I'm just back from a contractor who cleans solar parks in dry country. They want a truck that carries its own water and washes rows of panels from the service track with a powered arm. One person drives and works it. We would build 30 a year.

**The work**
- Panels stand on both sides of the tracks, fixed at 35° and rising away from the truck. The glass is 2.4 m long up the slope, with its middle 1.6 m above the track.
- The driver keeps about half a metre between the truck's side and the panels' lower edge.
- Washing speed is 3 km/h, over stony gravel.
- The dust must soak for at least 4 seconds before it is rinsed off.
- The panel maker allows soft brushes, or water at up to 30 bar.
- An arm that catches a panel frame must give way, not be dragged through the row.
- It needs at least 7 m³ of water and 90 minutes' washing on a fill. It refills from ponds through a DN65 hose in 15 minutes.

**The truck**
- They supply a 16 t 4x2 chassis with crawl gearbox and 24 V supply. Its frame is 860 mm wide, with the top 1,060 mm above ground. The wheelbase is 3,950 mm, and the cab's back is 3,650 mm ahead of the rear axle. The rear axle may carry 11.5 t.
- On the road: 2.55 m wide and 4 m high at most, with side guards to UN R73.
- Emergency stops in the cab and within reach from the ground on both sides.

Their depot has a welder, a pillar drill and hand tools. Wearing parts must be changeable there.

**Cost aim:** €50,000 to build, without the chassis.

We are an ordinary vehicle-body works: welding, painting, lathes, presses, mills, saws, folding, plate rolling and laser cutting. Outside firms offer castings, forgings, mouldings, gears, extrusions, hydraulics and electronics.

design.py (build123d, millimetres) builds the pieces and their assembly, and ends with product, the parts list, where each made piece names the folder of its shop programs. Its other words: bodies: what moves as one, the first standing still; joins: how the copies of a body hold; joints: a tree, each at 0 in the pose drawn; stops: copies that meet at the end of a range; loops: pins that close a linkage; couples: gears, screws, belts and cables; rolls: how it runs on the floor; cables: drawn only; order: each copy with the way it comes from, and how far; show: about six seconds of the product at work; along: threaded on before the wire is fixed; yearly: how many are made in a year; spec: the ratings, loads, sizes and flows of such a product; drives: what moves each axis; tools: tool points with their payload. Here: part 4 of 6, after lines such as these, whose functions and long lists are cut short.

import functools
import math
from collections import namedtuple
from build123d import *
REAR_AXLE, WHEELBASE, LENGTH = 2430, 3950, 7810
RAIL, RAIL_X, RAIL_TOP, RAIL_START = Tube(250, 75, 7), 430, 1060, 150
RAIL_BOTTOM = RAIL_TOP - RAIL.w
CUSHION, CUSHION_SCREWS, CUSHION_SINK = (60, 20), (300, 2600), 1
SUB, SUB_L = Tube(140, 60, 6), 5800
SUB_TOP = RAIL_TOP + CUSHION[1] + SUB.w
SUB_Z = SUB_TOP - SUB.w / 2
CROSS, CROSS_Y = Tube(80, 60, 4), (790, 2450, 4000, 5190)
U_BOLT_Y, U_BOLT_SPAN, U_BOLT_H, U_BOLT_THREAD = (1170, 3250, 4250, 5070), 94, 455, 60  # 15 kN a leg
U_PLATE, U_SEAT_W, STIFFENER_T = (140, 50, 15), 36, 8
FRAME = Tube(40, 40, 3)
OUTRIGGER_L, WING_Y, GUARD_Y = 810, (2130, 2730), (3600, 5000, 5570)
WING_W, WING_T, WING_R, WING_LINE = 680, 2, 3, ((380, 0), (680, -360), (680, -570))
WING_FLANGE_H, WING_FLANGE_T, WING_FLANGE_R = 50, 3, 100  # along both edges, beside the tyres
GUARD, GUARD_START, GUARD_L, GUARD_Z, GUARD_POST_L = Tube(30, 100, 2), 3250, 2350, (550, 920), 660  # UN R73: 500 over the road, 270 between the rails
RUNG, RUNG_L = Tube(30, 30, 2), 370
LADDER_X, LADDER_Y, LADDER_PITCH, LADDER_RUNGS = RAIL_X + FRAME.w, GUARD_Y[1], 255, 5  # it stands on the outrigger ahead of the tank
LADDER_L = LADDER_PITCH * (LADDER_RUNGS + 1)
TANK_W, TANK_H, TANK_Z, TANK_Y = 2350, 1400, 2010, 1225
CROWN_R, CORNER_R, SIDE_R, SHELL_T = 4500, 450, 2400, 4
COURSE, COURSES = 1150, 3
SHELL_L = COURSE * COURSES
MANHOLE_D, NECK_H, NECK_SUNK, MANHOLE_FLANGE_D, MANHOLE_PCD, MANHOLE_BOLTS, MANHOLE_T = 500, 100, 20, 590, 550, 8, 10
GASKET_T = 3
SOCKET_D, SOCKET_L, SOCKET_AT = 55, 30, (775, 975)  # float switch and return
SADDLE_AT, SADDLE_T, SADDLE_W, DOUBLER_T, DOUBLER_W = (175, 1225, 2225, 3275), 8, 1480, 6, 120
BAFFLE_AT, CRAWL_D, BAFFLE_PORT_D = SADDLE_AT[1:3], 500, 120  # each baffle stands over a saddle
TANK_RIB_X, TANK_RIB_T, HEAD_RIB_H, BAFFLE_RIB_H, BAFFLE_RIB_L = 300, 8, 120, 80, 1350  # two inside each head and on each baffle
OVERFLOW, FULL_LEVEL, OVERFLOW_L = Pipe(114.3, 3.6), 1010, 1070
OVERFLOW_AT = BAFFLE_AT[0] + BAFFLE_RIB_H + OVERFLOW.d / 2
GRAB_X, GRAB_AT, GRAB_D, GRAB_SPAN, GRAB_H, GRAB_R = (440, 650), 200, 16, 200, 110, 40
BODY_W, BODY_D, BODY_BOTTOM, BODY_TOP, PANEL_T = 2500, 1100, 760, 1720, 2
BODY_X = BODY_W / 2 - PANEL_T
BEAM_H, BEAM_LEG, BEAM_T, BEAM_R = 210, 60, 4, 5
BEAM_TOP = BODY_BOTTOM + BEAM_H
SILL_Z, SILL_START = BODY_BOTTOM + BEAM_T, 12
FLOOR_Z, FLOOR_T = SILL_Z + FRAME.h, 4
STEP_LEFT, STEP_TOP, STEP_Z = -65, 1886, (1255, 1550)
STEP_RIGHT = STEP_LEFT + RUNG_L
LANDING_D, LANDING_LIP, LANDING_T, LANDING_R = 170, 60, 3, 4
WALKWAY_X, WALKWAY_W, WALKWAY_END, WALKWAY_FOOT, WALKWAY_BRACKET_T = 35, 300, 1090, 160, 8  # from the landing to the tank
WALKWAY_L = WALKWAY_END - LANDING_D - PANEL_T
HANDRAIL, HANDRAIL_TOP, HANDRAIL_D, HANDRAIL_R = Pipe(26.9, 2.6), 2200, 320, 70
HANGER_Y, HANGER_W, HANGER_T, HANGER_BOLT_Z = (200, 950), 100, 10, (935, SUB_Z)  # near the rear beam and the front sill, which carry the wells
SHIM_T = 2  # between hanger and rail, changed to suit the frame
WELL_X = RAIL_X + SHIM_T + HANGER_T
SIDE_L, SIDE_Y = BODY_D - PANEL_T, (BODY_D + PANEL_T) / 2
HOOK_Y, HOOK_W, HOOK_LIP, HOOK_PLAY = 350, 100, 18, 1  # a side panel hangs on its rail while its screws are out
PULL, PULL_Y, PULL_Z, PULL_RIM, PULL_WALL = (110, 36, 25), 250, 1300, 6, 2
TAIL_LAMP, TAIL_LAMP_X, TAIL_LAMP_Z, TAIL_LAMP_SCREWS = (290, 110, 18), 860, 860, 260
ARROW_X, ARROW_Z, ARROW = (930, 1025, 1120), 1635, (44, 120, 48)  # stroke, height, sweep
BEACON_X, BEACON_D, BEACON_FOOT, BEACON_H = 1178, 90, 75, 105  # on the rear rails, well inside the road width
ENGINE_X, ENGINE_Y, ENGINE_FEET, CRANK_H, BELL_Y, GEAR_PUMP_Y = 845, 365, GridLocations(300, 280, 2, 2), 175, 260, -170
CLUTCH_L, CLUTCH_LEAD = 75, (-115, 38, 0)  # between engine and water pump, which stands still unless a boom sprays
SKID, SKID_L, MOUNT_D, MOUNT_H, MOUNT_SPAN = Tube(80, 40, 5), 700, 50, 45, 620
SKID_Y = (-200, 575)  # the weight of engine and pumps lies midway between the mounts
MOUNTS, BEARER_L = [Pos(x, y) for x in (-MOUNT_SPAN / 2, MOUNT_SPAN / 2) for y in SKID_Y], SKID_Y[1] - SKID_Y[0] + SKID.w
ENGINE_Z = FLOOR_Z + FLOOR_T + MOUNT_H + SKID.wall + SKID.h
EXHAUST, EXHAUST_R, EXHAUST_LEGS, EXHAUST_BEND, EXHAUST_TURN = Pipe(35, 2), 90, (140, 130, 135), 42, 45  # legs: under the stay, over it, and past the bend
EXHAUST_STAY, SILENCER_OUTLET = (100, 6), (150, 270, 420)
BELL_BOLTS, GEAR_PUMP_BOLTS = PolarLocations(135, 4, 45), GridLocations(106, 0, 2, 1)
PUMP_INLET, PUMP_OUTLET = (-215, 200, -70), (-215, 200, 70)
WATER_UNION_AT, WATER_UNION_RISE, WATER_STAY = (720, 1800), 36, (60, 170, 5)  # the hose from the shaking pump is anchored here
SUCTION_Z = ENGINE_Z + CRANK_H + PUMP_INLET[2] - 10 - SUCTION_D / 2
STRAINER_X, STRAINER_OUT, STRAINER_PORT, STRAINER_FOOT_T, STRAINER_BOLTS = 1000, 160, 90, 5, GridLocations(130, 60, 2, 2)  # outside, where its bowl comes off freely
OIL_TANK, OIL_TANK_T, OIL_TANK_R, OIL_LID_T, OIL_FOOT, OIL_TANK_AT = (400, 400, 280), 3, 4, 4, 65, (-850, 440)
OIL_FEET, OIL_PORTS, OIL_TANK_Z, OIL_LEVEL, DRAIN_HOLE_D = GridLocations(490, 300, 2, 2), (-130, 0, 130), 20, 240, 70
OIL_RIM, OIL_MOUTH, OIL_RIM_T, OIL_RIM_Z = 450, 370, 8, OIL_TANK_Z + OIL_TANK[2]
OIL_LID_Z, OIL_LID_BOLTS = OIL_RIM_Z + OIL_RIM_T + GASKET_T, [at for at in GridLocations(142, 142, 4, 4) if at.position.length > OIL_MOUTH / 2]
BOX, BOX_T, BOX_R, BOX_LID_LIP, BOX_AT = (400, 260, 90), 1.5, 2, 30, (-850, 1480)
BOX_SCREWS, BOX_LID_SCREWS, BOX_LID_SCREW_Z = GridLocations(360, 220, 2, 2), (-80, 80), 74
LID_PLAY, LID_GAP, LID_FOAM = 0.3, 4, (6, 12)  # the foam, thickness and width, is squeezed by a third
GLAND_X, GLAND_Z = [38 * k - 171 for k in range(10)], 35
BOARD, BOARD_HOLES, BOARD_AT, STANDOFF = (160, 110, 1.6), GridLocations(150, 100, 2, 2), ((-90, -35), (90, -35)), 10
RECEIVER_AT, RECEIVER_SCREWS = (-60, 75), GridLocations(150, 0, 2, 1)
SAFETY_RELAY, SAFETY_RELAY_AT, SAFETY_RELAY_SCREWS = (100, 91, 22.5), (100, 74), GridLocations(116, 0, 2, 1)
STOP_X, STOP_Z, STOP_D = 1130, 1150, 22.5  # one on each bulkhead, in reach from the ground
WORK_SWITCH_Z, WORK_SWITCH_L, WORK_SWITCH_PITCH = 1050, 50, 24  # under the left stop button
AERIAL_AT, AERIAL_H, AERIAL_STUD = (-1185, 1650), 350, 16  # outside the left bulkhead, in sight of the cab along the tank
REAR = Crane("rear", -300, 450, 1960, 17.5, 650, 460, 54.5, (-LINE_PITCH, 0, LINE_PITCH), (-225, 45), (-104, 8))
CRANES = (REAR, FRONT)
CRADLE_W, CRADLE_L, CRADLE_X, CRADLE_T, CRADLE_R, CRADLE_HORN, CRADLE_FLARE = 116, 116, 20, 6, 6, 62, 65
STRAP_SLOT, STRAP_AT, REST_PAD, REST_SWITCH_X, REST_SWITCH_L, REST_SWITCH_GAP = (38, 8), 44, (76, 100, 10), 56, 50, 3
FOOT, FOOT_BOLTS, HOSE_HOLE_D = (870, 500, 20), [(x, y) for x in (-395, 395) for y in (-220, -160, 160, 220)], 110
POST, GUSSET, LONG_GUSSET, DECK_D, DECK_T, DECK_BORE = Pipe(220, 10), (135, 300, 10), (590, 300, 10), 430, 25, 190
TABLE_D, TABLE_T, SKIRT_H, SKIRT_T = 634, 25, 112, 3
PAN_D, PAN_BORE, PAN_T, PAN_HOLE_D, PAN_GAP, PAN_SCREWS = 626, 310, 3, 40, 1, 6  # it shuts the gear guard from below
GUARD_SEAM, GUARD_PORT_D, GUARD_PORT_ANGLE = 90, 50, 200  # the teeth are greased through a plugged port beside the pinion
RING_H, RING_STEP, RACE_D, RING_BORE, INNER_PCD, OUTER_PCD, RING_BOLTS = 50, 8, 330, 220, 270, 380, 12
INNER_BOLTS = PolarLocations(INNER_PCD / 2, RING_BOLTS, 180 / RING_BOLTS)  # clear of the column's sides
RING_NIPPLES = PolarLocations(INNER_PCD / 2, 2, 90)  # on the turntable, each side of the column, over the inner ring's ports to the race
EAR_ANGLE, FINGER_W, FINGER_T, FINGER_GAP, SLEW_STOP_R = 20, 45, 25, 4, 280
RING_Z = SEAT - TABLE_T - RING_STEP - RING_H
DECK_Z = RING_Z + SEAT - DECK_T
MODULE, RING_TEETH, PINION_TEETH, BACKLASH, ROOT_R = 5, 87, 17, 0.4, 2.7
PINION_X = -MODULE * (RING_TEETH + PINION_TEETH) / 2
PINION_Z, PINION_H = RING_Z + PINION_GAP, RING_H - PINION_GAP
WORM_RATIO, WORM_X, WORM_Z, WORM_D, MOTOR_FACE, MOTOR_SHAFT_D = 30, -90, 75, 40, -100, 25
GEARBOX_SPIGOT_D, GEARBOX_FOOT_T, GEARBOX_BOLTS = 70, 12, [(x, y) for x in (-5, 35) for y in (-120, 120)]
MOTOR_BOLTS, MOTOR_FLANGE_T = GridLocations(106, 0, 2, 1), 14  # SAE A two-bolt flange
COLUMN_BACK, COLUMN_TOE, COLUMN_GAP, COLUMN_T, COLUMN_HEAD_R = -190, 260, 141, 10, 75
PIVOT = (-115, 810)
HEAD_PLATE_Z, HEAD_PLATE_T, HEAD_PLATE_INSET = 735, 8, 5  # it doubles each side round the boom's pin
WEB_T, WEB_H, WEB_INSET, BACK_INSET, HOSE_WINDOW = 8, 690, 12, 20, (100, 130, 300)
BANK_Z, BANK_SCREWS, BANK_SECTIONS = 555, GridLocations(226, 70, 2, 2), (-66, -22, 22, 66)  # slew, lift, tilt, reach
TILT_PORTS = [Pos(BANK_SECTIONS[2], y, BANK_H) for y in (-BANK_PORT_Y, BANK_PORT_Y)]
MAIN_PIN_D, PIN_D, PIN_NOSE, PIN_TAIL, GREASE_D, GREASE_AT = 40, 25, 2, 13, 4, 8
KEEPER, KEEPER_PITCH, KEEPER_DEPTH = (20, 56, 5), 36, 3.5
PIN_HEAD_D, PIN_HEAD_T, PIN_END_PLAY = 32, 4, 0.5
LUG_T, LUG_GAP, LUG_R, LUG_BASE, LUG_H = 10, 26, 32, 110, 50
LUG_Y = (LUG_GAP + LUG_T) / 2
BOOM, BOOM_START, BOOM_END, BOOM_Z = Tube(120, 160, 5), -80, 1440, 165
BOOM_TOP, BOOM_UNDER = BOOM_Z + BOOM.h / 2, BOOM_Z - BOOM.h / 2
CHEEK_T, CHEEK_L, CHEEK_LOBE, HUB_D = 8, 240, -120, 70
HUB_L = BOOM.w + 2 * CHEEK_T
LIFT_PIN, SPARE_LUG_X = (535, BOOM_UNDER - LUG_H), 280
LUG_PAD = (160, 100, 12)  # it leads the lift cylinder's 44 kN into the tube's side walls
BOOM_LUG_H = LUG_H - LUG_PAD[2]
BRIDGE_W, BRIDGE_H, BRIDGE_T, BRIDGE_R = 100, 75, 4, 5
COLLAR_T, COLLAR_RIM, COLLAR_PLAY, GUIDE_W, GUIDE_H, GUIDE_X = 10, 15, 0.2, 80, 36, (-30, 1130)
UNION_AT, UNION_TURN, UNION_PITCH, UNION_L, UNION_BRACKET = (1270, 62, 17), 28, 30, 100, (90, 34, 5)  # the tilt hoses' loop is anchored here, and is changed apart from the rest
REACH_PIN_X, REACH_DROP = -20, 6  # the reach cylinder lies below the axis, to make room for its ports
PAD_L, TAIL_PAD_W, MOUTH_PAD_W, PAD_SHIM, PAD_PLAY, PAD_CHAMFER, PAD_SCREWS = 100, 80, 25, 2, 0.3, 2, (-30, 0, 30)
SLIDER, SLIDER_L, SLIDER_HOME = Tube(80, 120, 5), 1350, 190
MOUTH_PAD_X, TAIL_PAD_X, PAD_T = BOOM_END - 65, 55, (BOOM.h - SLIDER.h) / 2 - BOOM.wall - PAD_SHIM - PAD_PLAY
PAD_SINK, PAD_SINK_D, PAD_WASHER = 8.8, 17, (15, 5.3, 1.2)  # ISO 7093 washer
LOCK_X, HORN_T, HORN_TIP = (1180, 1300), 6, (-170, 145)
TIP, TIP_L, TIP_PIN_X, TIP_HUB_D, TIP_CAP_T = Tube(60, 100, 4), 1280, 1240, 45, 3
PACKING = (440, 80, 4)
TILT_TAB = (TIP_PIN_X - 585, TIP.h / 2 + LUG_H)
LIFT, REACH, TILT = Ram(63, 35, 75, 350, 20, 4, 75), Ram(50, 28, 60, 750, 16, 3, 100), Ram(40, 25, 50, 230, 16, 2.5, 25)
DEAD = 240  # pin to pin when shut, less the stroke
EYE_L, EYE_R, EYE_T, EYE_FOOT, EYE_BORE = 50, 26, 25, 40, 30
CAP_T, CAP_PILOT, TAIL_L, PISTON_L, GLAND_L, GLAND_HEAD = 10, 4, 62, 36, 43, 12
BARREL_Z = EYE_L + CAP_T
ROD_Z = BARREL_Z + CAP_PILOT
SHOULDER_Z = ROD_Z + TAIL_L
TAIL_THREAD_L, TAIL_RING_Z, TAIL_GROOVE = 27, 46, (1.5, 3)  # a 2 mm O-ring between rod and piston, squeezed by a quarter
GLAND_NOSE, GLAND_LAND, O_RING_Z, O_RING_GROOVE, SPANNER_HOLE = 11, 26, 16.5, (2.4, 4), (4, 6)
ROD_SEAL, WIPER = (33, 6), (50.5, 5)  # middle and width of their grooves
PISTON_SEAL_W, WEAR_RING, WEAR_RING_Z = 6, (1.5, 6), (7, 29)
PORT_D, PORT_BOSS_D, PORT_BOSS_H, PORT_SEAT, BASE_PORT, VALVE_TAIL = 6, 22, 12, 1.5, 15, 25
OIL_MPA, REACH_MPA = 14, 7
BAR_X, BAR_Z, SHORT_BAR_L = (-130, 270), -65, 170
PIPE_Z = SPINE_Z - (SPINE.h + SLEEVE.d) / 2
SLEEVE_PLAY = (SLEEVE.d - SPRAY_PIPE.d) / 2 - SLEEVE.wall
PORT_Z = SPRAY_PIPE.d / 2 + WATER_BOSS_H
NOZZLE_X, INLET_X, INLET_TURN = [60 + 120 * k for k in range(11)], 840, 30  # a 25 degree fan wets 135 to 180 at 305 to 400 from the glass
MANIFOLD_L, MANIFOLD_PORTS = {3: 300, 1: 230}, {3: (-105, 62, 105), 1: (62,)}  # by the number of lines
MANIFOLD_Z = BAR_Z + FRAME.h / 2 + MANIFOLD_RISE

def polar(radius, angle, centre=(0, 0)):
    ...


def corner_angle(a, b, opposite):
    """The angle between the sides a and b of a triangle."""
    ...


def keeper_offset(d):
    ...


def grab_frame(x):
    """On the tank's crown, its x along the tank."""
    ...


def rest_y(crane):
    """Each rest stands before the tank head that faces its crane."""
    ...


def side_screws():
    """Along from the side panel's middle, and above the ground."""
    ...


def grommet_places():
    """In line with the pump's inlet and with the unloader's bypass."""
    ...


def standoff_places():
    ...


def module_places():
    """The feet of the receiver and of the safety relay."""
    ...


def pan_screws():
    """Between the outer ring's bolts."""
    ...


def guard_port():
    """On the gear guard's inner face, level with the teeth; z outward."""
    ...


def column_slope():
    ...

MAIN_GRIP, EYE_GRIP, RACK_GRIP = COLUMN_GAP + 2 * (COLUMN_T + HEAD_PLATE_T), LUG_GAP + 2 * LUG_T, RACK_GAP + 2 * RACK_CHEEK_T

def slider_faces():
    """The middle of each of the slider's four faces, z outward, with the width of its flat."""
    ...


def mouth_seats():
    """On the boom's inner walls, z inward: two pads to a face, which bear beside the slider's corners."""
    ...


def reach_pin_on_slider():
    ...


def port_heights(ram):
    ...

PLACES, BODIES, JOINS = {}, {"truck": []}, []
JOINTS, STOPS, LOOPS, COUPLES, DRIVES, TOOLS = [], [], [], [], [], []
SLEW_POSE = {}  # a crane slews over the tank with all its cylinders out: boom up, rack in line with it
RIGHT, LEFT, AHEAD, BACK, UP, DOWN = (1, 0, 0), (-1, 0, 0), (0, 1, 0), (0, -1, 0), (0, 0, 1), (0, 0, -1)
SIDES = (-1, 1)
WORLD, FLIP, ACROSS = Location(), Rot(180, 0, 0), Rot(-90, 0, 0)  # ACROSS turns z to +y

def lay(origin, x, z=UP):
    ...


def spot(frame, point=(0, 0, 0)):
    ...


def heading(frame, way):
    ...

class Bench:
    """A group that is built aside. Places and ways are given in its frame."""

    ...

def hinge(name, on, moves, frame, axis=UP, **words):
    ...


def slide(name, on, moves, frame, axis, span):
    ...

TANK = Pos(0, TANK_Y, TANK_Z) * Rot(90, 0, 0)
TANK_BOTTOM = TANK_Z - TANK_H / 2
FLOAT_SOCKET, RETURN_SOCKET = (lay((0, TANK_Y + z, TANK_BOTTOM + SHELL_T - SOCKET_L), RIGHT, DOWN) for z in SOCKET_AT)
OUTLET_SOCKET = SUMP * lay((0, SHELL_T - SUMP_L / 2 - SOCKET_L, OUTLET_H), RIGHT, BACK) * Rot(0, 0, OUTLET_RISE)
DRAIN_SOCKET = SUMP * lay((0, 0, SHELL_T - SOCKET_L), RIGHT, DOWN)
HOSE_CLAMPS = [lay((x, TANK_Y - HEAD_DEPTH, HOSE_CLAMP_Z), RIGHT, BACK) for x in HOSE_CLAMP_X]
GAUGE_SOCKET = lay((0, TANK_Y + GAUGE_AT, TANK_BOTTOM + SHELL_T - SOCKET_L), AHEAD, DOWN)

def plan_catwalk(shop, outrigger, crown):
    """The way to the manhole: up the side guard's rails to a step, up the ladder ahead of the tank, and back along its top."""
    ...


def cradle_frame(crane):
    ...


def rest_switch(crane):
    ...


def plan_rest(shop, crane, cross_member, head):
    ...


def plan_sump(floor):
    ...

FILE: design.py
def plan_tank(line):
    """Subframe, tank, wings, guards, ladder, catwalk and boom rests are one MAG-welded body, leak-tested and painted before it is lowered on."""
    shop = Bench("tank body")
    rails = [shop.fit("Subframe rail", lay((-RAIL_X, RAIL_START, SUB_Z), AHEAD, RIGHT))]
    cross = shop.fit("Cross member", [lay((SUB.wall - RAIL_X, y, SUB_Z), RIGHT) for y in (*CROSS_Y, *map(rest_y, CRANES))], RIGHT, weld=rails)
    rails.append(shop.fit("Subframe rail", lay((RAIL_X, RAIL_START, SUB_Z), AHEAD, LEFT), RIGHT, weld=cross))
    under, edge = SUB_TOP - FRAME.h, RAIL_X + OUTRIGGER_L
    open_ends = []
    for side, rail in zip(SIDES, rails):
        out = (side, 0, 0)
        shop.fit("Stiffener", [lay((side * RAIL_X, y + side * -STIFFENER_T / 2, SUB_Z), (-side, 0, 0), (0, side, 0)) for y in U_BOLT_Y], (-side, 0, 0), 100, weld=[rail])
        arms = shop.fit("Outrigger", [lay((side * RAIL_X, y, SUB_TOP - FRAME.h / 2), out) for y in WING_Y + GUARD_Y], out, weld=[rail])
        arch = Pos(side * (edge - WING_FLANGE_T - WING_W / 2), REAR_AXLE, under)
        wing = shop.fit("Wing", arch, DOWN, 700, weld=arms[:2])
        shop.fit("Wing flange", [arch * Pos(end * (WING_W + WING_FLANGE_T) / 2, 0, 0) for end in SIDES], DOWN, 700, weld=[wing, *arms[:2]])
        posts = [shop.fit("Guard post", lay((side * (edge - GUARD.w - FRAME.w / 2), y, under), DOWN, out), DOWN, weld=[arm]) for y, arm in zip(GUARD_Y, arms[2:])]
        guards = shop.fit("Guard rail", [lay((side * (edge - GUARD.w / 2), GUARD_START, z), AHEAD) for z in GUARD_Z], out, weld=posts)
        open_ends += [("Tube cap", arm, OUTRIGGER_L, [1]) for arm in arms] + [("Tube cap", post, GUARD_POST_L, [1]) for post in posts] + [("Guard cap", guard, GUARD_L) for guard in guards]
    saddles = shop.fit("Saddle", [TANK * Pos(0, 0, -z) for z in SADDLE_AT], UP, weld=rails)
    for z, saddle in zip(SADDLE_AT, saddles):
        for side, rail in zip(SIDES, rails):
            shop.fit("Saddle rib", lay((side * (RAIL_X - 10), TANK_Y + z + SADDLE_T / 2, SUB_TOP), AHEAD), UP, weld=[saddle, rail])
    doublers = [shop.fit("Doubler", TANK * Pos(0, 0, -z), UP, weld=[saddle]) for z, saddle in zip(SADDLE_AT, saddles)]
    bottom = []
    for k, piece in enumerate(("Sump plate", "Overflow plate", "Fill plate")):
        beds = [doubler for z, doubler in zip(SADDLE_AT, doublers) if z // COURSE == k]
        bottom.append(shop.fit(piece, TANK * Pos(0, 0, -k * COURSE) * Rot(0, 0, 180), UP, 1200, weld=beds + bottom[-1:]))
    shop.fit("Tank socket", [at * FLIP for at in (FLOAT_SOCKET, RETURN_SOCKET)], UP, weld=bottom[:1])
    shop.take(plan_sump(bottom[0]), DOWN)
    shop.fit("Tank socket", GAUGE_SOCKET * FLIP, UP, weld=bottom[2:])
    shop.fit("Fill pipe", lay((0, TANK_Y + 2.5 * COURSE, TANK_BOTTOM + SHELL_T), DOWN, RIGHT), UP, weld=bottom[2:])
    baffles = [shop.fit("Baffle", TANK * Pos(0, 0, -z), UP, 1500, weld=[bottom[z // COURSE]]) for z in BAFFLE_AT]
    ribs = [shop.fit("Baffle rib", [TANK * Pos(side * TANK_RIB_X, 0, -z) for side in SIDES], AHEAD, weld=[baffle]) for z, baffle in zip(BAFFLE_AT, baffles)]
    shop.fit("Overflow pipe", lay((-TANK_RIB_X, TANK_Y + OVERFLOW_AT, TANK_BOTTOM + SHELL_T + FULL_LEVEL), DOWN, RIGHT), UP, 1500, weld=[bottom[1], ribs[0][0]])
    strips = [[], []]
    for side in SIDES:
        for k in (0, 1):
            at = TANK * Pos(0, 0, -k * SHELL_L / 2) * Rot(0, 0, 90 - 90 * side)
            strips[k].append(shop.fit("Side strip", at, (side, 0, 0), weld=[*bottom[k:k + 2], baffles[k], *strips[0][-1:][:k]]))
    top = []
    for k, (piece, sides, inside) in enumerate((("Shell plate", strips[0], []), ("Manhole plate", strips[0] + strips[1], baffles), ("Shell plate", strips[1], []))):
        top.append(shop.fit(piece, TANK * Pos(0, 0, -k * COURSE), UP, 700, weld=sides + inside + top[-1:]))
    for k, (name, way) in enumerate((("rear", BACK), ("front", AHEAD))):
        end = Bench(f"{name} head", frame=TANK * Pos(0, 0, -k * SHELL_L) * Rot(0, 180 * k, 0))
        head = end.fit("Tank head", WORLD, weld=[bottom[2 * k], top[2 * k], *strips[k]])
        end.fit("Head rib", [Pos(side * TANK_RIB_X, 0, 0) for side in SIDES], DOWN, weld=[head])
        shop.take(end, way, 1400)
    mouth = Pos(0, TANK_Y + SHELL_L / 2, TANK_Z + TANK_H / 2 - NECK_SUNK)
    neck = shop.fit("Manhole neck", mouth, UP, weld=top[1:2])
    shop.fit("Manhole flange", mouth * Pos(0, 0, NECK_H), UP, weld=[neck])
    pad = shop.fit("Grab pad", TANK, UP, weld=top[:1])
    for x in GRAB_X:
        shop.screw("Grab loop", [TANK * grab_frame(x)], weld=[pad])
    stiles = plan_catwalk(shop, arms[len(WING_Y) + GUARD_Y.index(LADDER_Y)], top)
    cradles = [plan_rest(shop, crane, member, f"Tank head-{k + 1}") for k, (crane, member) in enumerate(zip(CRANES, cross[len(CROSS_Y):]))]
    shop.screw("Hose clamp", HOSE_CLAMPS, weld=["Tank head-1"])
    for words in open_ends + [("Tube cap", stile, LADDER_L, [1]) for stile in stiles]:
        shop.cap(*words)
    for crane, cradle in zip(CRANES, cradles):
        floor = cradle_frame(crane) * Pos(0, 0, CRADLE_T)
        shop.screw("Rest pad", [floor], glue=[cradle])
        shop.screw("Rest switch", [rest_switch(crane)])
        for at in (floor, cradle_frame(crane) * FLIP):
            shop.screw("Switch nut", [at * Pos(REST_SWITCH_X, 0, 0)], 50)
    cover = mouth * Pos(0, 0, NECK_H + MANHOLE_T)
    shop.fit("Manhole gasket", cover, UP)
    shop.fit("Manhole cover", cover * Pos(0, 0, GASKET_T), UP)
    shop.screw("Bolt M10x20", [cover * Pos(0, 0, GASKET_T + 6) * at for at in PolarLocations(MANHOLE_PCD / 2, MANHOLE_BOLTS)])
    shop.screw("Tank valve", [OUTLET_SOCKET], 60, then=[(0, 0, -300)])
    for piece, at in (("Sump plug", DRAIN_SOCKET), ("Float switch", FLOAT_SOCKET), ("Return valve", RETURN_SOCKET), ("Gauge cock", GAUGE_SOCKET)):
        shop.screw(piece, [at], 300)
    for k in (0, 1):
        beds = [lay((side * (RAIL_X - CUSHION[0] / 2), RAIL_START + k * SUB_L / 2, RAIL_TOP), AHEAD, DOWN) for side in SIDES]
        shop.fit("Cushion", beds, DOWN, 100)
        shop.screw("Cushion screw", [at * Pos(x, 0, -CUSHION_SINK) for at in beds for x in CUSHION_SCREWS])
    line.take(shop, UP, 2400)
    seats = [Pos(side * (RAIL_X - RAIL.h / 2), y, SUB_TOP) for side in SIDES for y in U_BOLT_Y]
    for piece in ("U-bolt seat", "U-bolt"):
        line.fit(piece, [at * Pos(0, 0, RAIL_BOTTOM - SUB_TOP) for at in seats], DOWN, 500)
    for side, row in zip(SIDES, (seats[:4], seats[4:])):
        line.fit("U-bolt plate", row, path=[(0, 0, 50), (side * 200, 0, 0), (0, 100, 0)])
    line.screw("Nut M16", [at * Pos(side * U_BOLT_SPAN / 2, 0, U_PLATE[2]) for at in seats for side in SIDES], 35)

def on_bulkhead(x, z):
    """z forward, y up."""
    return lay((x, BODY_D + PANEL_T, z), LEFT, AHEAD)


STOP_BUTTONS, AERIAL, STRAINER = [on_bulkhead(side * STOP_X, STOP_Z) for side in SIDES], on_bulkhead(*AERIAL_AT), on_bulkhead(STRAINER_X, SUCTION_Z)
WATER_UNION = Pos(WATER_UNION_AT[0], BODY_D - FRAME.w - WATER_STAY[0] / 2, WATER_UNION_AT[1]) * Rot(0, WATER_UNION_RISE, 0) * lay((0, 0, 0), AHEAD, LEFT)
WORK_SWITCH = on_bulkhead(-STOP_X, WORK_SWITCH_Z) * Pos(0, 0, -PANEL_T) * FLIP
TAIL_PIPE = Pos(BODY_X - FRAME.w - EXHAUST_STAY[0] / 2, BODY_D - FRAME.w - EXHAUST_STAY[0] / 2, BODY_TOP - FRAME.h / 2)


def side_panel_screws(side):
    return [lay((side * BODY_X, SIDE_Y + y, z), AHEAD, (side, 0, 0)) for y, z in side_screws()]


def plan_enclosure(line):
    """A frame of square tube, MAG-welded, with its rear panels and bulkheads stitched on; it slides over the rails from behind."""
    shop = Bench("enclosure")
    half = FRAME.w / 2
    outer, inner, rear, front, sill, rail = BODY_X - half, WELL_X + half, PANEL_T + half, BODY_D - half, SILL_Z + half, BODY_TOP - half
    beam = shop.fit("Rear beam", lay((0, 0, BODY_BOTTOM + BEAM_H / 2), RIGHT, AHEAD))
    sills = {side: shop.fit("Sill", [lay((side * x, SILL_START, sill), AHEAD) for x in (inner, outer)], AHEAD, weld=[beam]) for side in SIDES}
    front_sill = shop.fit("Front sill", lay((-BODY_X, front, sill), RIGHT), AHEAD, weld=sills[-1] + sills[1])
    steps = shop.fit("Step post", [lay((x, rear, BEAM_TOP), UP, RIGHT) for x in (STEP_LEFT - half, STEP_RIGHT + half)], UP, weld=[beam])
    shop.fit("Rung", [lay((STEP_LEFT, rear, z), RIGHT) for z in STEP_Z], BACK, weld=steps)
    landing = shop.fit("Landing", lay((STEP_LEFT + RUNG_L / 2, PANEL_T + LANDING_D / 2, STEP_TOP), RIGHT, DOWN), UP, weld=steps)
    front_rails = []
    for side, hand, step, rail_x in zip(SIDES, ("Left", "Right"), steps, (half - outer, STEP_RIGHT + FRAME.w)):
        shop.fit(f"{hand} floor", Pos(0, 0, FLOOR_Z), AHEAD, 1200, weld=sills[side])
        shop.fit("Hanger", [lay((side * (WELL_X - HANGER_T / 2) - HANGER_T / 2, y, 0), AHEAD, RIGHT) for y in HANGER_Y], UP, 500, weld=sills[side][:1])
        corner = shop.fit("Rear post", lay((side * outer, rear, BEAM_TOP), UP, (side, 0, 0)), UP, weld=[beam])
        posts = [shop.fit(piece, lay((side * x, front, FLOOR_Z), UP, (side, 0, 0)), UP, weld=[front_sill]) for piece, x in (("Front post", inner), ("Corner post", outer))]
        top = shop.fit("Side rail", lay((side * outer, PANEL_T, rail), AHEAD, RIGHT), UP, weld=[corner, posts[1]])
        back = shop.fit(f"{hand} rail", lay((rail_x, rear, rail), RIGHT, BACK), BACK, weld=[top, step])
        ahead = shop.fit("Front rail", lay((side * WELL_X, front, rail), (side, 0, 0)), UP, weld=[top, posts[0]])
        front_rails.append(ahead)
        shop.fit(f"{hand} panel", Pos(0, PANEL_T, 0) * Rot(90, 0, 0), BACK, weld=[corner, step, back])
        shop.fit(f"{hand} bulkhead", Pos(0, BODY_D + PANEL_T, 0) * Rot(90, 0, 0), AHEAD, weld=[*posts, ahead, front_sill])
        for post, places in ((corner, side_panel_screws(side)[:3]), (posts[1], side_panel_screws(side)[3:])):
            shop.screw("Rivet nut", places, 30, crimp=[post])
    shop.fit("Handrail", Pos(STEP_RIGHT + FRAME.w + HANDRAIL.d / 2, rear, BODY_TOP), UP, 600, weld=[back, steps[1]])
    bracket = shop.fit("Walkway bracket", Pos(0, front + WALKWAY_BRACKET_T / 2, 0) * Rot(90, 0, 0), UP, weld=[ahead])
    shop.fit("Walkway", lay((WALKWAY_X + WALKWAY_W / 2, WALKWAY_END - WALKWAY_L / 2, STEP_TOP), AHEAD, DOWN), UP, 500, weld=[landing, bracket])
    shop.fit("Water stay", WATER_UNION * Pos(0, 0, -WATER_STAY[2]), BACK, weld=[ahead])
    stay = shop.fit("Exhaust stay", TAIL_PIPE, UP, weld=[top, ahead])
    shop.fit("Exhaust pipe", TAIL_PIPE * Rot(0, 0, EXHAUST_TURN), UP, weld=[stay])
    shop.bolt("Water union", "Water union nut", [WATER_UNION], WATER_STAY[2], nut_travel=60)
    for step, ahead in zip(steps, front_rails):
        shop.cap("Tube cap", step, STEP_TOP - BEAM_TOP, [1])
        shop.cap("Tube cap", ahead, 0, [0])
    shop.fit("Grommet", [Pos(x, BODY_D + PANEL_T / 2, z) * ACROSS for x, z in grommet_places()], AHEAD, 40)
    lamps = [lay((side * TAIL_LAMP_X, 0, TAIL_LAMP_Z), RIGHT, BACK) for side in SIDES]
    shop.screw("Tail lamp", lamps)
    shop.screw("Screw M4x16", [at * Pos(side * TAIL_LAMP_SCREWS / 2, 0, TAIL_LAMP[2] - 6) for at in lamps for side in SIDES])
    shop.bolt("Arrow lamp", "Nut M10", [lay((side * x, 0, ARROW_Z), (side, 0, 0), BACK) for side in SIDES for x in ARROW_X], PANEL_T)
    for side in SIDES:
        at = Pos(side * BEACON_X, rear, BODY_TOP)
        shop.put([shop.copy("Beacon base", at), shop.copy("Beacon lens", at * Pos(0, 0, BEACON_FOOT))], UP)
        shop.screw("Nut M10", [at * Pos(0, 0, -FRAME.h) * FLIP], 40, then=[(0, 150, 0)])
    shop.bolt("Stop button", "Button nut", STOP_BUTTONS, PANEL_T, nut_travel=60)
    shop.bolt("Work switch", "Button nut", [WORK_SWITCH], PANEL_T, head_way=[(0, -60, 0), (-300, 0, 0)], nut_travel=60)
    shop.bolt("Aerial", "Switch nut", [AERIAL], PANEL_T)
    shop.screw("Strainer", [STRAINER])
    shop.bolt("Bolt M6x16", "Nut M6", [STRAINER * at * Pos(0, 0, STRAINER_FOOT_T) for at in STRAINER_BOLTS], STRAINER_FOOT_T + PANEL_T)
    line.take(shop, BACK, 1300)
    for side in SIDES:
        line.fit("Hanger shim", [lay((side * (RAIL_X + SHIM_T / 2) - SHIM_T / 2, y, 0), AHEAD, RIGHT) for y in HANGER_Y], DOWN, 500)
        for z, wall in zip(HANGER_BOLT_Z, (RAIL.wall, SUB.wall)):
            line.bolt("Bolt M16x45", "Nut M16", [lay((side * WELL_X, y, z), AHEAD, (side, 0, 0)) for y in HANGER_Y], HANGER_T + SHIM_T + wall, nut_way=[(0, 0, -600)], nut_travel=150)


WELL_Z = FLOOR_Z + FLOOR_T
ENGINE = Pos(ENGINE_X, ENGINE_Y, ENGINE_Z)
CLUTCH = ENGINE * Pos(0, BELL_Y, CRANK_H)
PUMP = CLUTCH * Pos(0, CLUTCH_L, 0)
GEAR_PUMP = ENGINE * lay((0, GEAR_PUMP_Y, CRANK_H), RIGHT, BACK)
PUMP_ELBOW, REGULATOR = PUMP * lay(PUMP_INLET, AHEAD, DOWN), PUMP * Pos(PUMP_OUTLET)
RESERVOIR = Pos(*OIL_TANK_AT, WELL_Z)
OIL_SOCKETS = [Pos(x, 0, OIL_LID_Z + SOCKET_L) * Rot(0, 0, turn) for x, turn in zip(OIL_PORTS, (0, 0, -90))]
FILTER, DIP_TUBE = (RESERVOIR * at for at in OIL_SOCKETS[1:])
RELAY_BOX = lay((BOX_AT[0], BODY_D, BOX_AT[1]), RIGHT, BACK)
GLANDS = [lay((x, -BOX[1] / 2, GLAND_Z), RIGHT, BACK) for x in GLAND_X]


def plan_power(line):
    pack = Bench("power pack")
    pack.fit("Pump engine", ENGINE)
    base = Bench("engine frame", frame=ENGINE)
    skids = base.fit("Skid", [lay((-SKID_L / 2, y, -SKID.h), RIGHT, DOWN) for y in SKID_Y])
    base.fit("Engine bearer", [lay((x, SKID_Y[0] - SKID.w / 2, 0), AHEAD, DOWN) for x in sorted({at.position.X for at in ENGINE_FEET})], UP, weld=skids)
    pack.take(base, DOWN)
    pack.bolt("Bolt M10x35", "Nut M10", [ENGINE * at * Pos(0, 0, -SKID.wall) * FLIP for at in ENGINE_FEET], SKID.wall + 15)
    pack.fit("Engine mount", [ENGINE * at * Pos(0, 0, -SKID.h - SKID.wall - MOUNT_H) for at in MOUNTS], DOWN, 100)
    pack.screw("Nut M10", [ENGINE * at * Pos(0, 0, -SKID.h) for at in MOUNTS], 40)
    pack.fit("Pump clutch", CLUTCH, AHEAD)
    pack.fit("Water pump", PUMP, AHEAD)
    pack.screw("Bolt M10x110", [PUMP * ACROSS * at * Pos(0, 0, 14) for at in BELL_BOLTS], 420)
    pack.screw("Gear pump", [GEAR_PUMP])
    pack.screw("Bolt M10x35", [GEAR_PUMP * at * Pos(0, 0, 14) for at in GEAR_PUMP_BOLTS], 120)
    pack.screw("Pump elbow", [PUMP_ELBOW], 30, then=[(-250, 0, 0)])
    pack.screw("Regulator", [REGULATOR], 300)
    line.take(pack, path=[(0, 0, 200), (0, -40, 0), (0, 0, 1000)])
    line.screw("Nut M10", [Pos(ENGINE_X, ENGINE_Y, FLOOR_Z) * at * FLIP for at in MOUNTS], 80)

    oil = Bench("reservoir", frame=RESERVOIR)
    trough = oil.fit("Reservoir trough", Pos(0, 0, OIL_TANK_Z))
    ends = [oil.fit("Reservoir end", Rot(0, 0, 90 - 90 * side) * Pos(OIL_TANK[0] / 2 - OIL_TANK_T, 0, 0), (side, 0, 0), weld=[trough]) for side in SIDES]
    oil.fit("Reservoir rim", Pos(0, 0, OIL_RIM_Z), UP, weld=[trough, *ends])
    ports = [("Drain plug", Pos(0, 0, OIL_TANK_Z + OIL_TANK_T) * FLIP, trough)]
    ports += [("Sight glass", lay((side * (OIL_TANK[0] / 2 - OIL_TANK_T), 0, OIL_LEVEL), AHEAD, (side, 0, 0)), end) for side, end in zip(SIDES, ends)]
    for _, at, wall in ports:
        oil.screw("Reservoir socket", [at], weld=[wall])
    for piece, at, _ in ports:
        oil.screw(piece, [at * Pos(0, 0, SOCKET_L)])
    top = Bench("reservoir lid", frame=RESERVOIR)
    lid = top.fit("Reservoir lid", Pos(0, 0, OIL_LID_Z))
    top.screw("Reservoir socket", [at * Pos(0, 0, -SOCKET_L) for at in OIL_SOCKETS], weld=[lid])
    oil.fit("Reservoir gasket", Pos(0, 0, OIL_LID_Z - GASKET_T), UP)
    oil.take(top, UP)
    oil.screw("Bolt M8x16", [at * Pos(0, 0, OIL_LID_Z + OIL_LID_T) for at in OIL_LID_BOLTS])
    for piece, at in zip(("Breather", "Oil filter", "Suction pipe"), OIL_SOCKETS):
        oil.screw(piece, [at], 350)
    line.take(oil, path=[(0, 0, 100), (-60, 0, 0), (0, 0, 1200)])
    line.bolt("Bolt M10x20", "Nut M10", [RESERVOIR * at * Pos(0, 0, OIL_TANK_T) for at in OIL_FEET], OIL_TANK_T + FLOOR_T)

    box = Bench("relay box", frame=RELAY_BOX)
    shell = box.fit("Relay box", WORLD)
    feet = standoff_places() + module_places()
    box.fit("Standoff", feet, DOWN, 30, press=[shell])
    lid_screws = {side: [lay((side * BOX[0] / 2, y, BOX_LID_SCREW_Z), AHEAD, (side, 0, 0)) for y in BOX_LID_SCREWS] for side in SIDES}
    for side in SIDES:
        box.screw("Clinch nut", [at * Pos(0, 0, -BOX_T) * FLIP for at in lid_screws[side]], 20, press=[shell])
    box.bolt("Cable gland", "Gland nut", GLANDS, BOX_T)
    box.fit("Relay board", [Pos(*at, STANDOFF) for at in BOARD_AT], UP, 120)
    box.fit("Receiver", Pos(*RECEIVER_AT, STANDOFF), UP, 120)
    box.fit("Safety relay", Pos(*SAFETY_RELAY_AT, STANDOFF), UP, 120)
    box.screw("Screw M3x6", [at * Pos(0, 0, STANDOFF + BOARD[2]) for at in feet], 100)
    line.take(box, path=[(0, -100, 0), (0, 0, 600)])
    line.bolt("Bolt M6x12", "Nut M6", [RELAY_BOX * at * Pos(0, 0, BOX_T) for at in BOX_SCREWS], BOX_T + PANEL_T, nut_way=[(-700, 0, 0)], nut_travel=12)
    cover = Bench("relay box lid", frame=RELAY_BOX * Pos(0, 0, BOX[2] + BOX_T + LID_GAP) * FLIP)
    lid = cover.fit("Relay box lid", WORLD)
    cover.fit("Lid gasket", Pos(0, 0, BOX_T), UP, 60, glue=[lid])
    line.take(cover, path=[(0, -60, 0), (0, 0, 600)])
    for side in SIDES:
        line.screw("Screw M5x10", [RELAY_BOX * at * Pos(0, 0, BOX_T + LID_PLAY) for at in lid_screws[side]], 30)
    for side, hand in zip(SIDES, ("left", "right")):
        door = Bench(f"{hand} side panel", frame=Pos(side * BODY_X, SIDE_Y, 0) * Rot(0, 0, 90 - 90 * side))
        sheet = door.fit("Side panel", WORLD)
        door.screw("Panel grip", [lay((PANEL_T, y, PULL_Z), AHEAD, RIGHT) for y in (-PULL_Y, PULL_Y)], press=[sheet])
        line.take(door, path=[(0, 0, HOOK_LIP), (side * 300, 0, 0)])
        line.screw("Panel screw", [at * Pos(0, 0, PANEL_T) for at in side_panel_screws(side)], 30)


def pin_frame(frame, point, keeper_angle):
    """z along the pin, x toward its keeper."""
    return frame * Pos(point[0], 0, point[1]) * Rot(0, -keeper_angle, 0) * ACROSS


def fit_pin(bench, piece, at, d, grip, body):
    bench.screw(piece, [at], grip + 120, body)
    keeper = at * Pos(keeper_offset(d), 0, grip / 2)
    bench.fit("Keeper", keeper, path=[heading(at, (KEEPER_DEPTH + 1, 0, 0)), heading(at, (0, 0, 120))], body=body)
    bench.screw("Bolt M6x12", [keeper * Pos(0, side * KEEPER_PITCH / 2, KEEPER[2]) for side in SIDES], body=body)
    bench.screw("Grease nipple", [at * Pos(0, 0, grip / 2 + PIN_TAIL)], body=body)


def fit_headed_pin(bench, piece, at, grip, body):
    """at: the pin's middle, z toward its head."""
    bench.fit(piece, at * Pos(0, 0, grip / 2) * FLIP, heading(at, UP), grip + 40, body=body)
    end = at * Pos(0, 0, -grip / 2 - PIN_END_PLAY) * FLIP
    bench.screw("Pin washer", [end], body=body)
    bench.screw("Bolt M10x20", [end * Pos(0, 0, 2.5)], body=body)


Actuator = namedtuple("Actuator", "bench barrel rod piston gland cap ports")


def plan_cylinder(name, kind, ram, frame, out, turn, barrel_body, rod_body):
    """frame: z from the base pin to the rod's, y along the pins; the rod is drawn out by out, the ports are turned by turn."""
    shop, ports = Bench(f"{name} cylinder", barrel_body, frame), Rot(0, 0, turn) * Pos(0, 0, BARREL_Z)
    tube = shop.fit(f"{kind} barrel", ports)
    end = shop.fit(f"{kind} cap", Pos(0, 0, EYE_L), DOWN, weld=[tube])
    eye = shop.fit("Eye", FLIP, DOWN, weld=[end])
    seats = [ports * lay((ram.outside / 2 - PORT_SEAT, 0, z), UP, RIGHT) for z in port_heights(ram)]
    shop.screw("Port boss", seats, weld=[tube])
    shop.screw("Eye bush", [ACROSS * Pos(0, 0, -EYE_T / 2)], press=[eye])

    head = Bench(f"{name} gland", barrel_body, frame * Pos(0, 0, SHOULDER_Z + ram.stroke))
    guide = head.fit(f"{kind} gland", WORLD)
    head.fit(f"{kind} rod seal", Pos(0, 0, ROD_SEAL[0]), DOWN, 60)
    head.fit(f"{kind} wiper", Pos(0, 0, WIPER[0]), UP, 60)
    head.fit(f"{kind} O-ring", Pos(0, 0, O_RING_Z), DOWN, 60)

    plunger = Bench(f"{name} piston", rod_body, frame * Pos(0, 0, out + SHOULDER_Z - PISTON_L))
    disc = plunger.fit(f"{kind} piston", WORLD)
    plunger.fit(f"{kind} piston seal", Pos(0, 0, PISTON_L / 2), UP, 60)
    for z, way in zip(WEAR_RING_Z, (DOWN, UP)):
        plunger.fit(f"{kind} wear ring", Pos(0, 0, z), way, 60)

    ram_rod = Bench(f"{name} rod", rod_body, frame * Pos(0, 0, out))
    bar = ram_rod.fit(f"{kind} rod", Pos(0, 0, ROD_Z))
    eye = ram_rod.fit("Eye", Pos(0, 0, DEAD + ram.stroke), UP, weld=[bar])
    ram_rod.screw("Eye bush", [Pos(0, 0, DEAD + ram.stroke) * ACROSS * Pos(0, 0, -EYE_T / 2)], press=[eye])
    ram_rod.take(head, DOWN, ram.stroke + 200)
    ram_rod.fit(f"Tail O-ring {ram.tail}", Pos(0, 0, ROD_Z + TAIL_RING_Z), DOWN, 80)
    ram_rod.take(plunger, DOWN, 100)
    ram_rod.screw(f"Rod nut M{ram.tail}", [Pos(0, 0, SHOULDER_Z - PISTON_L) * FLIP], 40)
    shop.take(ram_rod, UP, ram.stroke + 200)
    valve, banjo = (at * Pos(0, 0, PORT_BOSS_H) for at in seats)
    shop.screw("Holding valve" if ram is TILT else f"{kind} valve", [valve])
    shop.screw("Banjo", [banjo * Rot(0, 0, 180)])
    return Actuator(shop, tube, bar, disc, guide, end, (frame * valve, frame * banjo * Rot(0, 0, 180)))


def plan_linkage(name, kind, ram, turn, base, tip, pivot, on, moves):
    """A cylinder from the pin at base to the pin at tip, which works the hinge at pivot; gives the cylinder and the hinge's range."""
    line = tip.position - base.position
    out = line.length - DEAD - ram.stroke
    frame = lay(base.position, Vector(heading(pivot, AHEAD)).cross(line), line)
    cylinder = plan_cylinder(name, kind, ram, frame, out, turn, f"{name} barrel", f"{name} rod")
    a, b = ((end.position - pivot.position).length for end in (base, tip))
    lengths = (DEAD + ram.stroke, DEAD + 2 * ram.stroke)
    span = [round(corner_angle(a, b, c) - corner_angle(a, b, line.length), 2) for c in lengths]
    hinge(f"{name} barrel", on, f"{name} barrel", frame, AHEAD)
    slide(f"{name} rod", f"{name} barrel", f"{name} rod", frame * Pos(0, 0, SHOULDER_Z + ram.stroke + GLAND_L / 2), UP, [-out, ram.stroke - out])
    LOOPS.append({"between": [f"{name} rod", moves], "at": spot(tip), "axis": heading(pivot, AHEAD)})
    stroke_stops(f"{name} rod", cylinder, -out, ram.stroke - out)
    drive(f"{name} rod", cylinder, ram, OIL_MPA)
    return cylinder, span


def stroke_stops(joint, cylinder, low, high):
    STOPS.extend([{"joint": joint, "at": low, "between": [cylinder.rod, cylinder.cap]}, {"joint": joint, "at": high, "between": [cylinder.piston, cylinder.gland]}])


def drive(joint, cylinder, ram, mpa):
    """Rated by its pull, or by its push where it only lifts, less a tenth for the seals; its counterbalance valve is the brake."""
    force = mpa * math.pi * (ram.bore ** 2 - (0 if ram is LIFT else ram.rod ** 2)) / 4
    DRIVES.append({"joint": joint, "by": [cylinder.barrel, cylinder.rod], "rated": round(0.9 * force, -2), "peak": round(force, -2), "speed": ram.speed, "brake": True})


Frames = namedtuple("Frames", "turret boom slider tip rack")


def frames(crane):
    turret = Pos(crane.x, crane.y, crane.table) * Rot(0, 0, 180)
    boom = turret * Pos(PIVOT[0], 0, PIVOT[1]) * Rot(0, crane.droop, 0)
    slider = boom * Pos(SLIDER_HOME + crane.out, 0, BOOM_Z)
    tip = slider * Pos(SLIDER_L - crane.inserted, 0, 0)
    return Frames(turret, boom, slider, tip, tip * Pos(TIP_PIN_X, 0, 0) * Rot(0, -crane.tilt, 0))


def upright(y, thickness):
    """A flat plate stood on edge, its middle at this y."""
    return Pos(0, y + thickness / 2, 0) * Rot(90, 0, 0)


def ear_angle(crane):
    """The deck's ear points along the middle of the slew's range."""
    return sum(crane.slew) / 2


def plan_pedestal(line, crane):
    shop = Bench(f"{crane.name} pedestal")
    foot = shop.fit("Pedestal foot", Pos(0, crane.y, SUB_TOP))
    base = Pos(crane.x, crane.y, SUB_TOP + FOOT[2])
    post = shop.fit(f"{crane.name.title()} pedestal", base * lay((0, 0, 0), UP, RIGHT), UP, weld=[foot])
    for angle in (0, 90, 270) if crane.x else (0, 90, 180, 270):
        shop.fit("Long gusset" if crane.x and not angle else "Gusset", base * Rot(0, 0, angle) * Pos(POST.d / 2, 0, 0), (*polar(1, angle), 0), weld=[foot, post])
    under = frames(crane).turret * Pos(0, 0, DECK_Z) * Rot(0, 0, ear_angle(crane))
    deck = shop.fit("Pedestal deck", under, UP, weld=[post])
    for turn in (0, 180):
        pan = under * Pos(0, 0, -PAN_T) * Rot(0, 0, turn)
        shop.fit("Guard pan", pan, path=[(0, 0, -30), heading(pan, (400, 0, 0))])
    for at in pan_screws():
        shop.screw("Bolt M6x12", [under * Pos(0, 0, -PAN_T) * at * FLIP], 60, then=[heading(under * at, (300, 0, 0))])
    shop.fit("Foot liner", Pos(crane.x, crane.y, SUB_TOP), DOWN, 60)
    line.take(shop, UP, 1900)
    for side in SIDES:
        row = [Pos(x, crane.y + y, SUB_TOP + FOOT[2]) for x, y in FOOT_BOLTS if x * side > 0]
        line.bolt("Bolt M16x50", "Nut M16", row, FOOT[2] + SUB.wall, [(side * 200, 0, 0)], [(-side * 120, 0, 0), (0, 0, -100), (0, 320, 0), (0, 0, -800)])
    return deck


MOTOR = lay((PINION_X + WORM_X, MOTOR_FACE, WORM_Z), RIGHT, BACK)
BANK = lay((COLUMN_BACK + BACK_INSET, 0, BANK_Z), UP, LEFT)


def plan_turret(line, crane, deck):
    name, frame, ear = crane.name, frames(crane).turret, ear_angle(crane)
    stops = [ear - side * EAR_ANGLE / 2 - end for side, end in zip(SIDES, crane.slew)]
    shop = Bench(f"{name} turret", f"{name} column", frame)
    table = shop.fit("Turntable", Pos(0, 0, -TABLE_T))
    guard = Pos(0, 0, -SKIRT_H) * Rot(0, 0, GUARD_SEAM)
    skirt = shop.fit("Gear guard", guard, DOWN, weld=[table])
    fingers = shop.fit("Slew finger", [Pos(0, 0, -TABLE_T) * Rot(0, 0, angle) * upright(0, FINGER_T) for angle in stops], DOWN, weld=[table])
    STOPS.extend({"joint": f"{name} slew", "at": angle, "between": [finger, deck]} for angle, finger in zip(crane.slew, fingers))
    heel = polar(3, column_slope(), (COLUMN_TOE - WEB_INSET, 0))
    (dx, dz), (nx, nz) = polar(1, column_slope()), polar(1, column_slope() + 90)
    web = lay((COLUMN_BACK + BACK_INSET + WEB_T, 0, 0), UP, LEFT)
    back = shop.fit("Column back", web, UP, weld=[table])
    sides = [shop.fit("Column side", Pos(0, side * (COLUMN_GAP + COLUMN_T) / 2, 0), (0, side, 0), weld=[table, back]) for side in SIDES]
    front = shop.fit("Column front", lay((heel[0], 0, heel[1]), (dx, 0, dz), (nx, 0, nz)), (-nx, 0, -nz), weld=sides)
    for side, plate in zip(SIDES, sides):
        shop.fit("Toe lug", Pos(0, side * LUG_Y, 0), RIGHT, weld=[table, front])
        shop.fit("Head plate", Pos(0, side * (MAIN_GRIP - HEAD_PLATE_T) / 2, 0), (0, side, 0), weld=[plate])
    shop.fit("Table liner", Pos(0, 0, -TABLE_T), DOWN, 200)
    shop.fit("Window liner", web, LEFT, 200)
    shop.fit("Guard plug", guard, heading(guard * guard_port(), UP), 60, press=[skirt])
    shop.screw("Grease nipple", list(RING_NIPPLES))

    axis, worm_axis, in_mesh = Pos(PINION_X, 0, 0), MOTOR * FLIP, Rot(0, 0, -ear * RING_TEETH / PINION_TEETH)
    gears = [shop.copy("Worm gearbox", axis), shop.copy("Worm wheel shaft", axis * in_mesh, f"{name} pinion"), shop.copy("Worm", worm_axis, f"{name} worm")]
    shop.put(gears, UP)
    shop.screw("Bolt M12x30", [axis * Pos(x, y, GEARBOX_FOOT_T) for x, y in GEARBOX_BOLTS])
    motor = [shop.copy("Slew motor", MOTOR), shop.copy("Slew motor shaft", MOTOR, f"{name} worm")]
    shop.put(motor, BACK)
    shop.screw("Bolt M12x30", [MOTOR * at * Pos(0, 0, MOTOR_FLANGE_T) for at in MOTOR_BOLTS], 160)
    pinion = shop.fit("Pinion", axis * in_mesh * Pos(0, 0, PINION_Z), DOWN, body=f"{name} pinion")
    shop.screw("Pinion washer", [axis * Pos(0, 0, PINION_Z) * FLIP], body=f"{name} pinion")
    shop.screw("Bolt M12x30", [axis * Pos(0, 0, PINION_Z - 4) * FLIP], body=f"{name} pinion")
    rings = [shop.copy("Outer ring", Pos(0, 0, RING_Z) * Rot(0, 0, ear), "truck"), shop.copy("Inner ring", Pos(0, 0, RING_Z + RING_STEP))]
    shop.put(rings, DOWN)
    shop.screw("Screw M16x50", [Pos(0, 0, RING_Z + RING_STEP + 17) * at * FLIP for at in INNER_BOLTS])
    shop.screw("Valve bank", [BANK], 300)
    shop.screw("Bolt M8x16", [BANK * at * Pos(0, 0, 8) for at in BANK_SCREWS], 120)
    for at in TILT_PORTS:
        shop.screw("Flow regulator", [BANK * at], 200)
    line.take(shop, UP, 1200)
    bolts = sorted((frame * Pos(0, 0, DECK_Z) * at * FLIP for at in PolarLocations(OUTER_PCD / 2, RING_BOLTS, ear)), key=lambda at: at.position.X)
    for side, half in zip(SIDES, (bolts[:RING_BOLTS // 2], bolts[RING_BOLTS // 2:])):
        line.screw("Bolt M16x50", half, 110, then=[(side * 400, 0, 0)])

    hinge(f"{name} slew", "truck", f"{name} column", frame * Pos(0, 0, RING_Z + RING_H / 2), range=list(crane.slew), after=SLEW_POSE.setdefault(name, {}))
    hinge(f"{name} pinion", f"{name} column", f"{name} pinion", frame * axis)
    hinge(f"{name} worm", f"{name} column", f"{name} worm", frame * worm_axis)
    COUPLES.append({"follows": f"{name} pinion", "drive": f"{name} slew", "ratio": RING_TEETH / PINION_TEETH, "between": [pinion, rings[0]]})
    COUPLES.append({"follows": f"{name} worm", "drive": f"{name} pinion", "ratio": WORM_RATIO, "between": [gears[2], gears[1]], "unit": True})
    # 32 N m from the motor at its port relief of 5 MPa, through the worm at 45% and the ring at 95%; 9 L/min.
    # That is 430 N m at the pinion. The worm wheel slips on its shaft at 500, so a rack that snags swings back at about 0.9 kN.
    # Its brake is the worm with the motor's counterbalance valve
    DRIVES.append({"joint": f"{name} slew", "by": motor, "rated": 2000, "peak": 2090, "speed": 7, "brake": True})


def plan_boom(crane):
    """The three sections with the reach cylinder inside them."""
    name, at = crane.name, frames(crane)
    across = lambda x, y, z: lay((x, y, z), AHEAD, RIGHT)
    boom = Bench(f"{name} boom", f"{name} boom", at.boom)
    tube = boom.fit("Boom tube", Pos(0, 0, BOOM_Z))
    cheeks = [boom.fit("Boom cheek", Pos(0, side * (BOOM.w + CHEEK_T) / 2, 0), (0, side, 0), weld=[tube]) for side in SIDES]
    hub = boom.fit("Boom hub", ACROSS * Pos(0, 0, -HUB_L / 2), AHEAD, weld=cheeks)
    plate = boom.fit("Lug pad", Pos(LIFT_PIN[0], 0, BOOM_UNDER - LUG_PAD[2]), DOWN, weld=[tube])
    for side, cheek in zip(SIDES, cheeks):
        boom.screw("Anchor boss", [lay((REACH_PIN_X, side * LUG_GAP / 2, BOOM_Z - REACH_DROP), RIGHT, (0, side, 0))], weld=[cheek])
        boom.fit("Lug", Pos(LIFT_PIN[0], side * LUG_Y, LIFT_PIN[1]) * Rot(0, 180, 0), DOWN, weld=[plate])
    boom.fit("Lug", Pos(SPARE_LUG_X, 0, BOOM_UNDER - BOOM_LUG_H) * Rot(0, 180, 0), DOWN, weld=[tube])
    boom.fit("Tail plate", across(BOOM_START - TIP_CAP_T, 0, BOOM_Z), LEFT, weld=[tube])
    boom.fit("Boom collar", across(BOOM_END - COLLAR_RIM, 0, BOOM_Z), RIGHT, weld=[tube])
    boom.fit("Hose guide", [across(x, 0, BOOM_TOP) for x in GUIDE_X], UP, weld=[tube])
    boom.fit("Union bracket", tilt_union() * Pos(0, 0, -UNION_BRACKET[2]), UP, weld=[tube])
    shelf = Pos(LIFT_PIN[0], 0, BOOM_TOP + BRIDGE_H)
    boom.fit("Camera bridge", shelf * FLIP, UP, weld=[tube])
    for side in SIDES:
        boom.screw("Boom bush", [lay((0, side * HUB_L / 2, 0), RIGHT, (0, side, 0))], press=[hub])
    boom.bolt("Camera", "Nut M10", [shelf], BRIDGE_T)
    boom.bolt("Hose union", "Union nut", [tilt_union(side) for side in SIDES], UNION_BRACKET[2], [(0, 0, 100)], [(0, 0, 100)], 50)
    boom.fit("Guide liner", [across(x, 0, BOOM_TOP) for x in GUIDE_X], RIGHT, 40)

    slider = Bench(f"{name} slider", f"{name} slider", at.slider)
    tube = slider.fit("Slider tube", WORLD)
    for side in SIDES:
        slider.screw("Slider boss", [lay((reach_pin_on_slider(), side * LUG_GAP / 2, -REACH_DROP), RIGHT, (0, side, 0))], weld=[tube])
    rim = slider.fit("Slider collar", across(SLIDER_L - COLLAR_RIM, 0, 0), RIGHT, weld=[tube])
    if crane is REAR:
        slider.fit("Hose horn", Pos(SLIDER_L - COLLAR_RIM + COLLAR_T / 2, -SLIDER.w / 2 - COLLAR_RIM - HORN_T / 2, 0), BACK, weld=[rim])
    slider.fit("Guide liner", across(SLIDER_L - COLLAR_RIM, SLIDER.w / 2 + COLLAR_RIM, 0) * Rot(0, 0, -90), RIGHT, 40)
    ram = plan_cylinder(f"{name} reach", "Reach", REACH, at.boom * lay((REACH_PIN_X, 0, BOOM_Z - REACH_DROP), DOWN, RIGHT), crane.out, 180, f"{name} boom", f"{name} slider")
    slider.take(ram.bench, LEFT, 900)
    fit_headed_pin(slider, "Lock pin", Pos(reach_pin_on_slider(), 0, -REACH_DROP) * ACROSS, SLIDER.w, f"{name} slider")
    for face, _ in slider_faces():
        slider.screw("Tail shim", [face * Pos(TAIL_PAD_X, 0, 0)])
        pad = face * Pos(TAIL_PAD_X, 0, PAD_SHIM)
        slider.screw("Tail pad", [pad])
        slider.screw("Pad washer", [pad * Pos(x, 0, PAD_T - PAD_SINK) for x in PAD_SCREWS])
        slider.screw("Screw M5x12", [pad * Pos(x, 0, PAD_T - PAD_SINK + PAD_WASHER[2]) for x in PAD_SCREWS])
    boom.take(slider, RIGHT, BOOM_END + 100)
    for pair in mouth_seats():
        seats = [Pos(0, 0, BOOM_Z) * seat for seat in pair]
        for piece, z in (("Mouth shim", 0), ("Mouth pad", PAD_SHIM)):
            boom.fit(piece, [seat * Pos(0, 0, z) for seat in seats], path=[(1.5 * PAD_L, 0, 0), heading(seats[0], (0, 0, -200))])
        boom.screw("Bolt M5x16", [seat * Pos(x, 0, -BOOM.wall) * FLIP for seat in seats for x in PAD_SCREWS[::2]])
    fit_headed_pin(boom, "Anchor pin", Pos(REACH_PIN_X, 0, BOOM_Z - REACH_DROP) * ACROSS, HUB_L, f"{name} boom")

    tip = Bench(f"{name} tip", f"{name} slider", at.tip)
    tube = tip.fit("Tip tube", WORLD)
    for side in SIDES:
        tip.fit("Tip packing", Pos(0, side * (TIP.w + PACKING[2]) / 2 - PACKING[2] / 2, 0) * ACROSS, (0, side, 0), weld=[tube])
        tip.fit("Tilt tab", Pos(TILT_TAB[0], side * LUG_Y, TILT_TAB[1]), UP, weld=[tube])
    hub = tip.fit("Tip hub", Pos(TIP_PIN_X, 0, 0) * ACROSS * Pos(0, 0, -TIP.w / 2), AHEAD, weld=[tube])
    tip.fit("Tip cap", across(TIP_L, 0, 0), RIGHT, weld=[tube])
    for side in SIDES:
        tip.screw("Tip bush", [lay((TIP_PIN_X, side * TIP.w / 2, 0), RIGHT, (0, side, 0))], press=[hub])
    boom.take(tip, RIGHT, crane.inserted + 50)
    for x in LOCK_X:
        fit_headed_pin(boom, "Lock pin", Pos(SLIDER_HOME + crane.out + x, 0, BOOM_Z) * ACROSS, SLIDER.w, f"{name} slider")

    span = [-crane.out, REACH.stroke - crane.out]
    slide(f"{name} reach", f"{name} boom", f"{name} slider", at.boom * Pos(MOUTH_PAD_X, 0, BOOM_Z), RIGHT, span)
    stroke_stops(f"{name} reach", ram, *span)
    drive(f"{name} reach", ram, REACH, REACH_MPA)
    return boom, ram


MANIFOLD = lay((BAR_X[1], 0, MANIFOLD_Z), AHEAD, RIGHT)


def pipe_frame(y, side):
    """The upper (1) or lower (-1) pipe of a line, pushed to the far wall of its sleeves."""
    return Pos(0, y - SLEEVE_PLAY, PIPE_Z) * Rot(0, 0, 90 - 90 * side)


def pipe_inlet(y, side):
    return pipe_frame(y, side) * Pos(INLET_X, 0, PORT_Z) * Rot(0, 0, 180 - side * math.copysign(INLET_TURN, 1 - y))

def manifold_outlet(y, side):
    return MANIFOLD * lay((y, 0, side * PORT_Z), RIGHT, (0, 0, side))


def manifold_inlet(crane):
    return MANIFOLD * lay((MANIFOLD_L[len(crane.lines)] / 2, 0, 0), (0, 0.7, -0.7), RIGHT)


def fit_water_pipe(rack, piece, boss, at, taps, way, travel=300, **joins):
    """Its bosses are TIG-welded on before it goes into the rack."""
    shop = Bench(f"{piece.lower()} {len(PLACES.get(piece, ())) + 1}", rack.body, rack.frame * at)
    pipe = shop.fit(piece, WORLD, **joins)
    for side, turn in zip(SIDES, (FLIP, WORLD)):
        shop.screw(boss, [Pos(x, 0, 0) * turn for x, tap in taps if tap == side], weld=[pipe])
    rack.take(shop, way, travel)
    return pipe
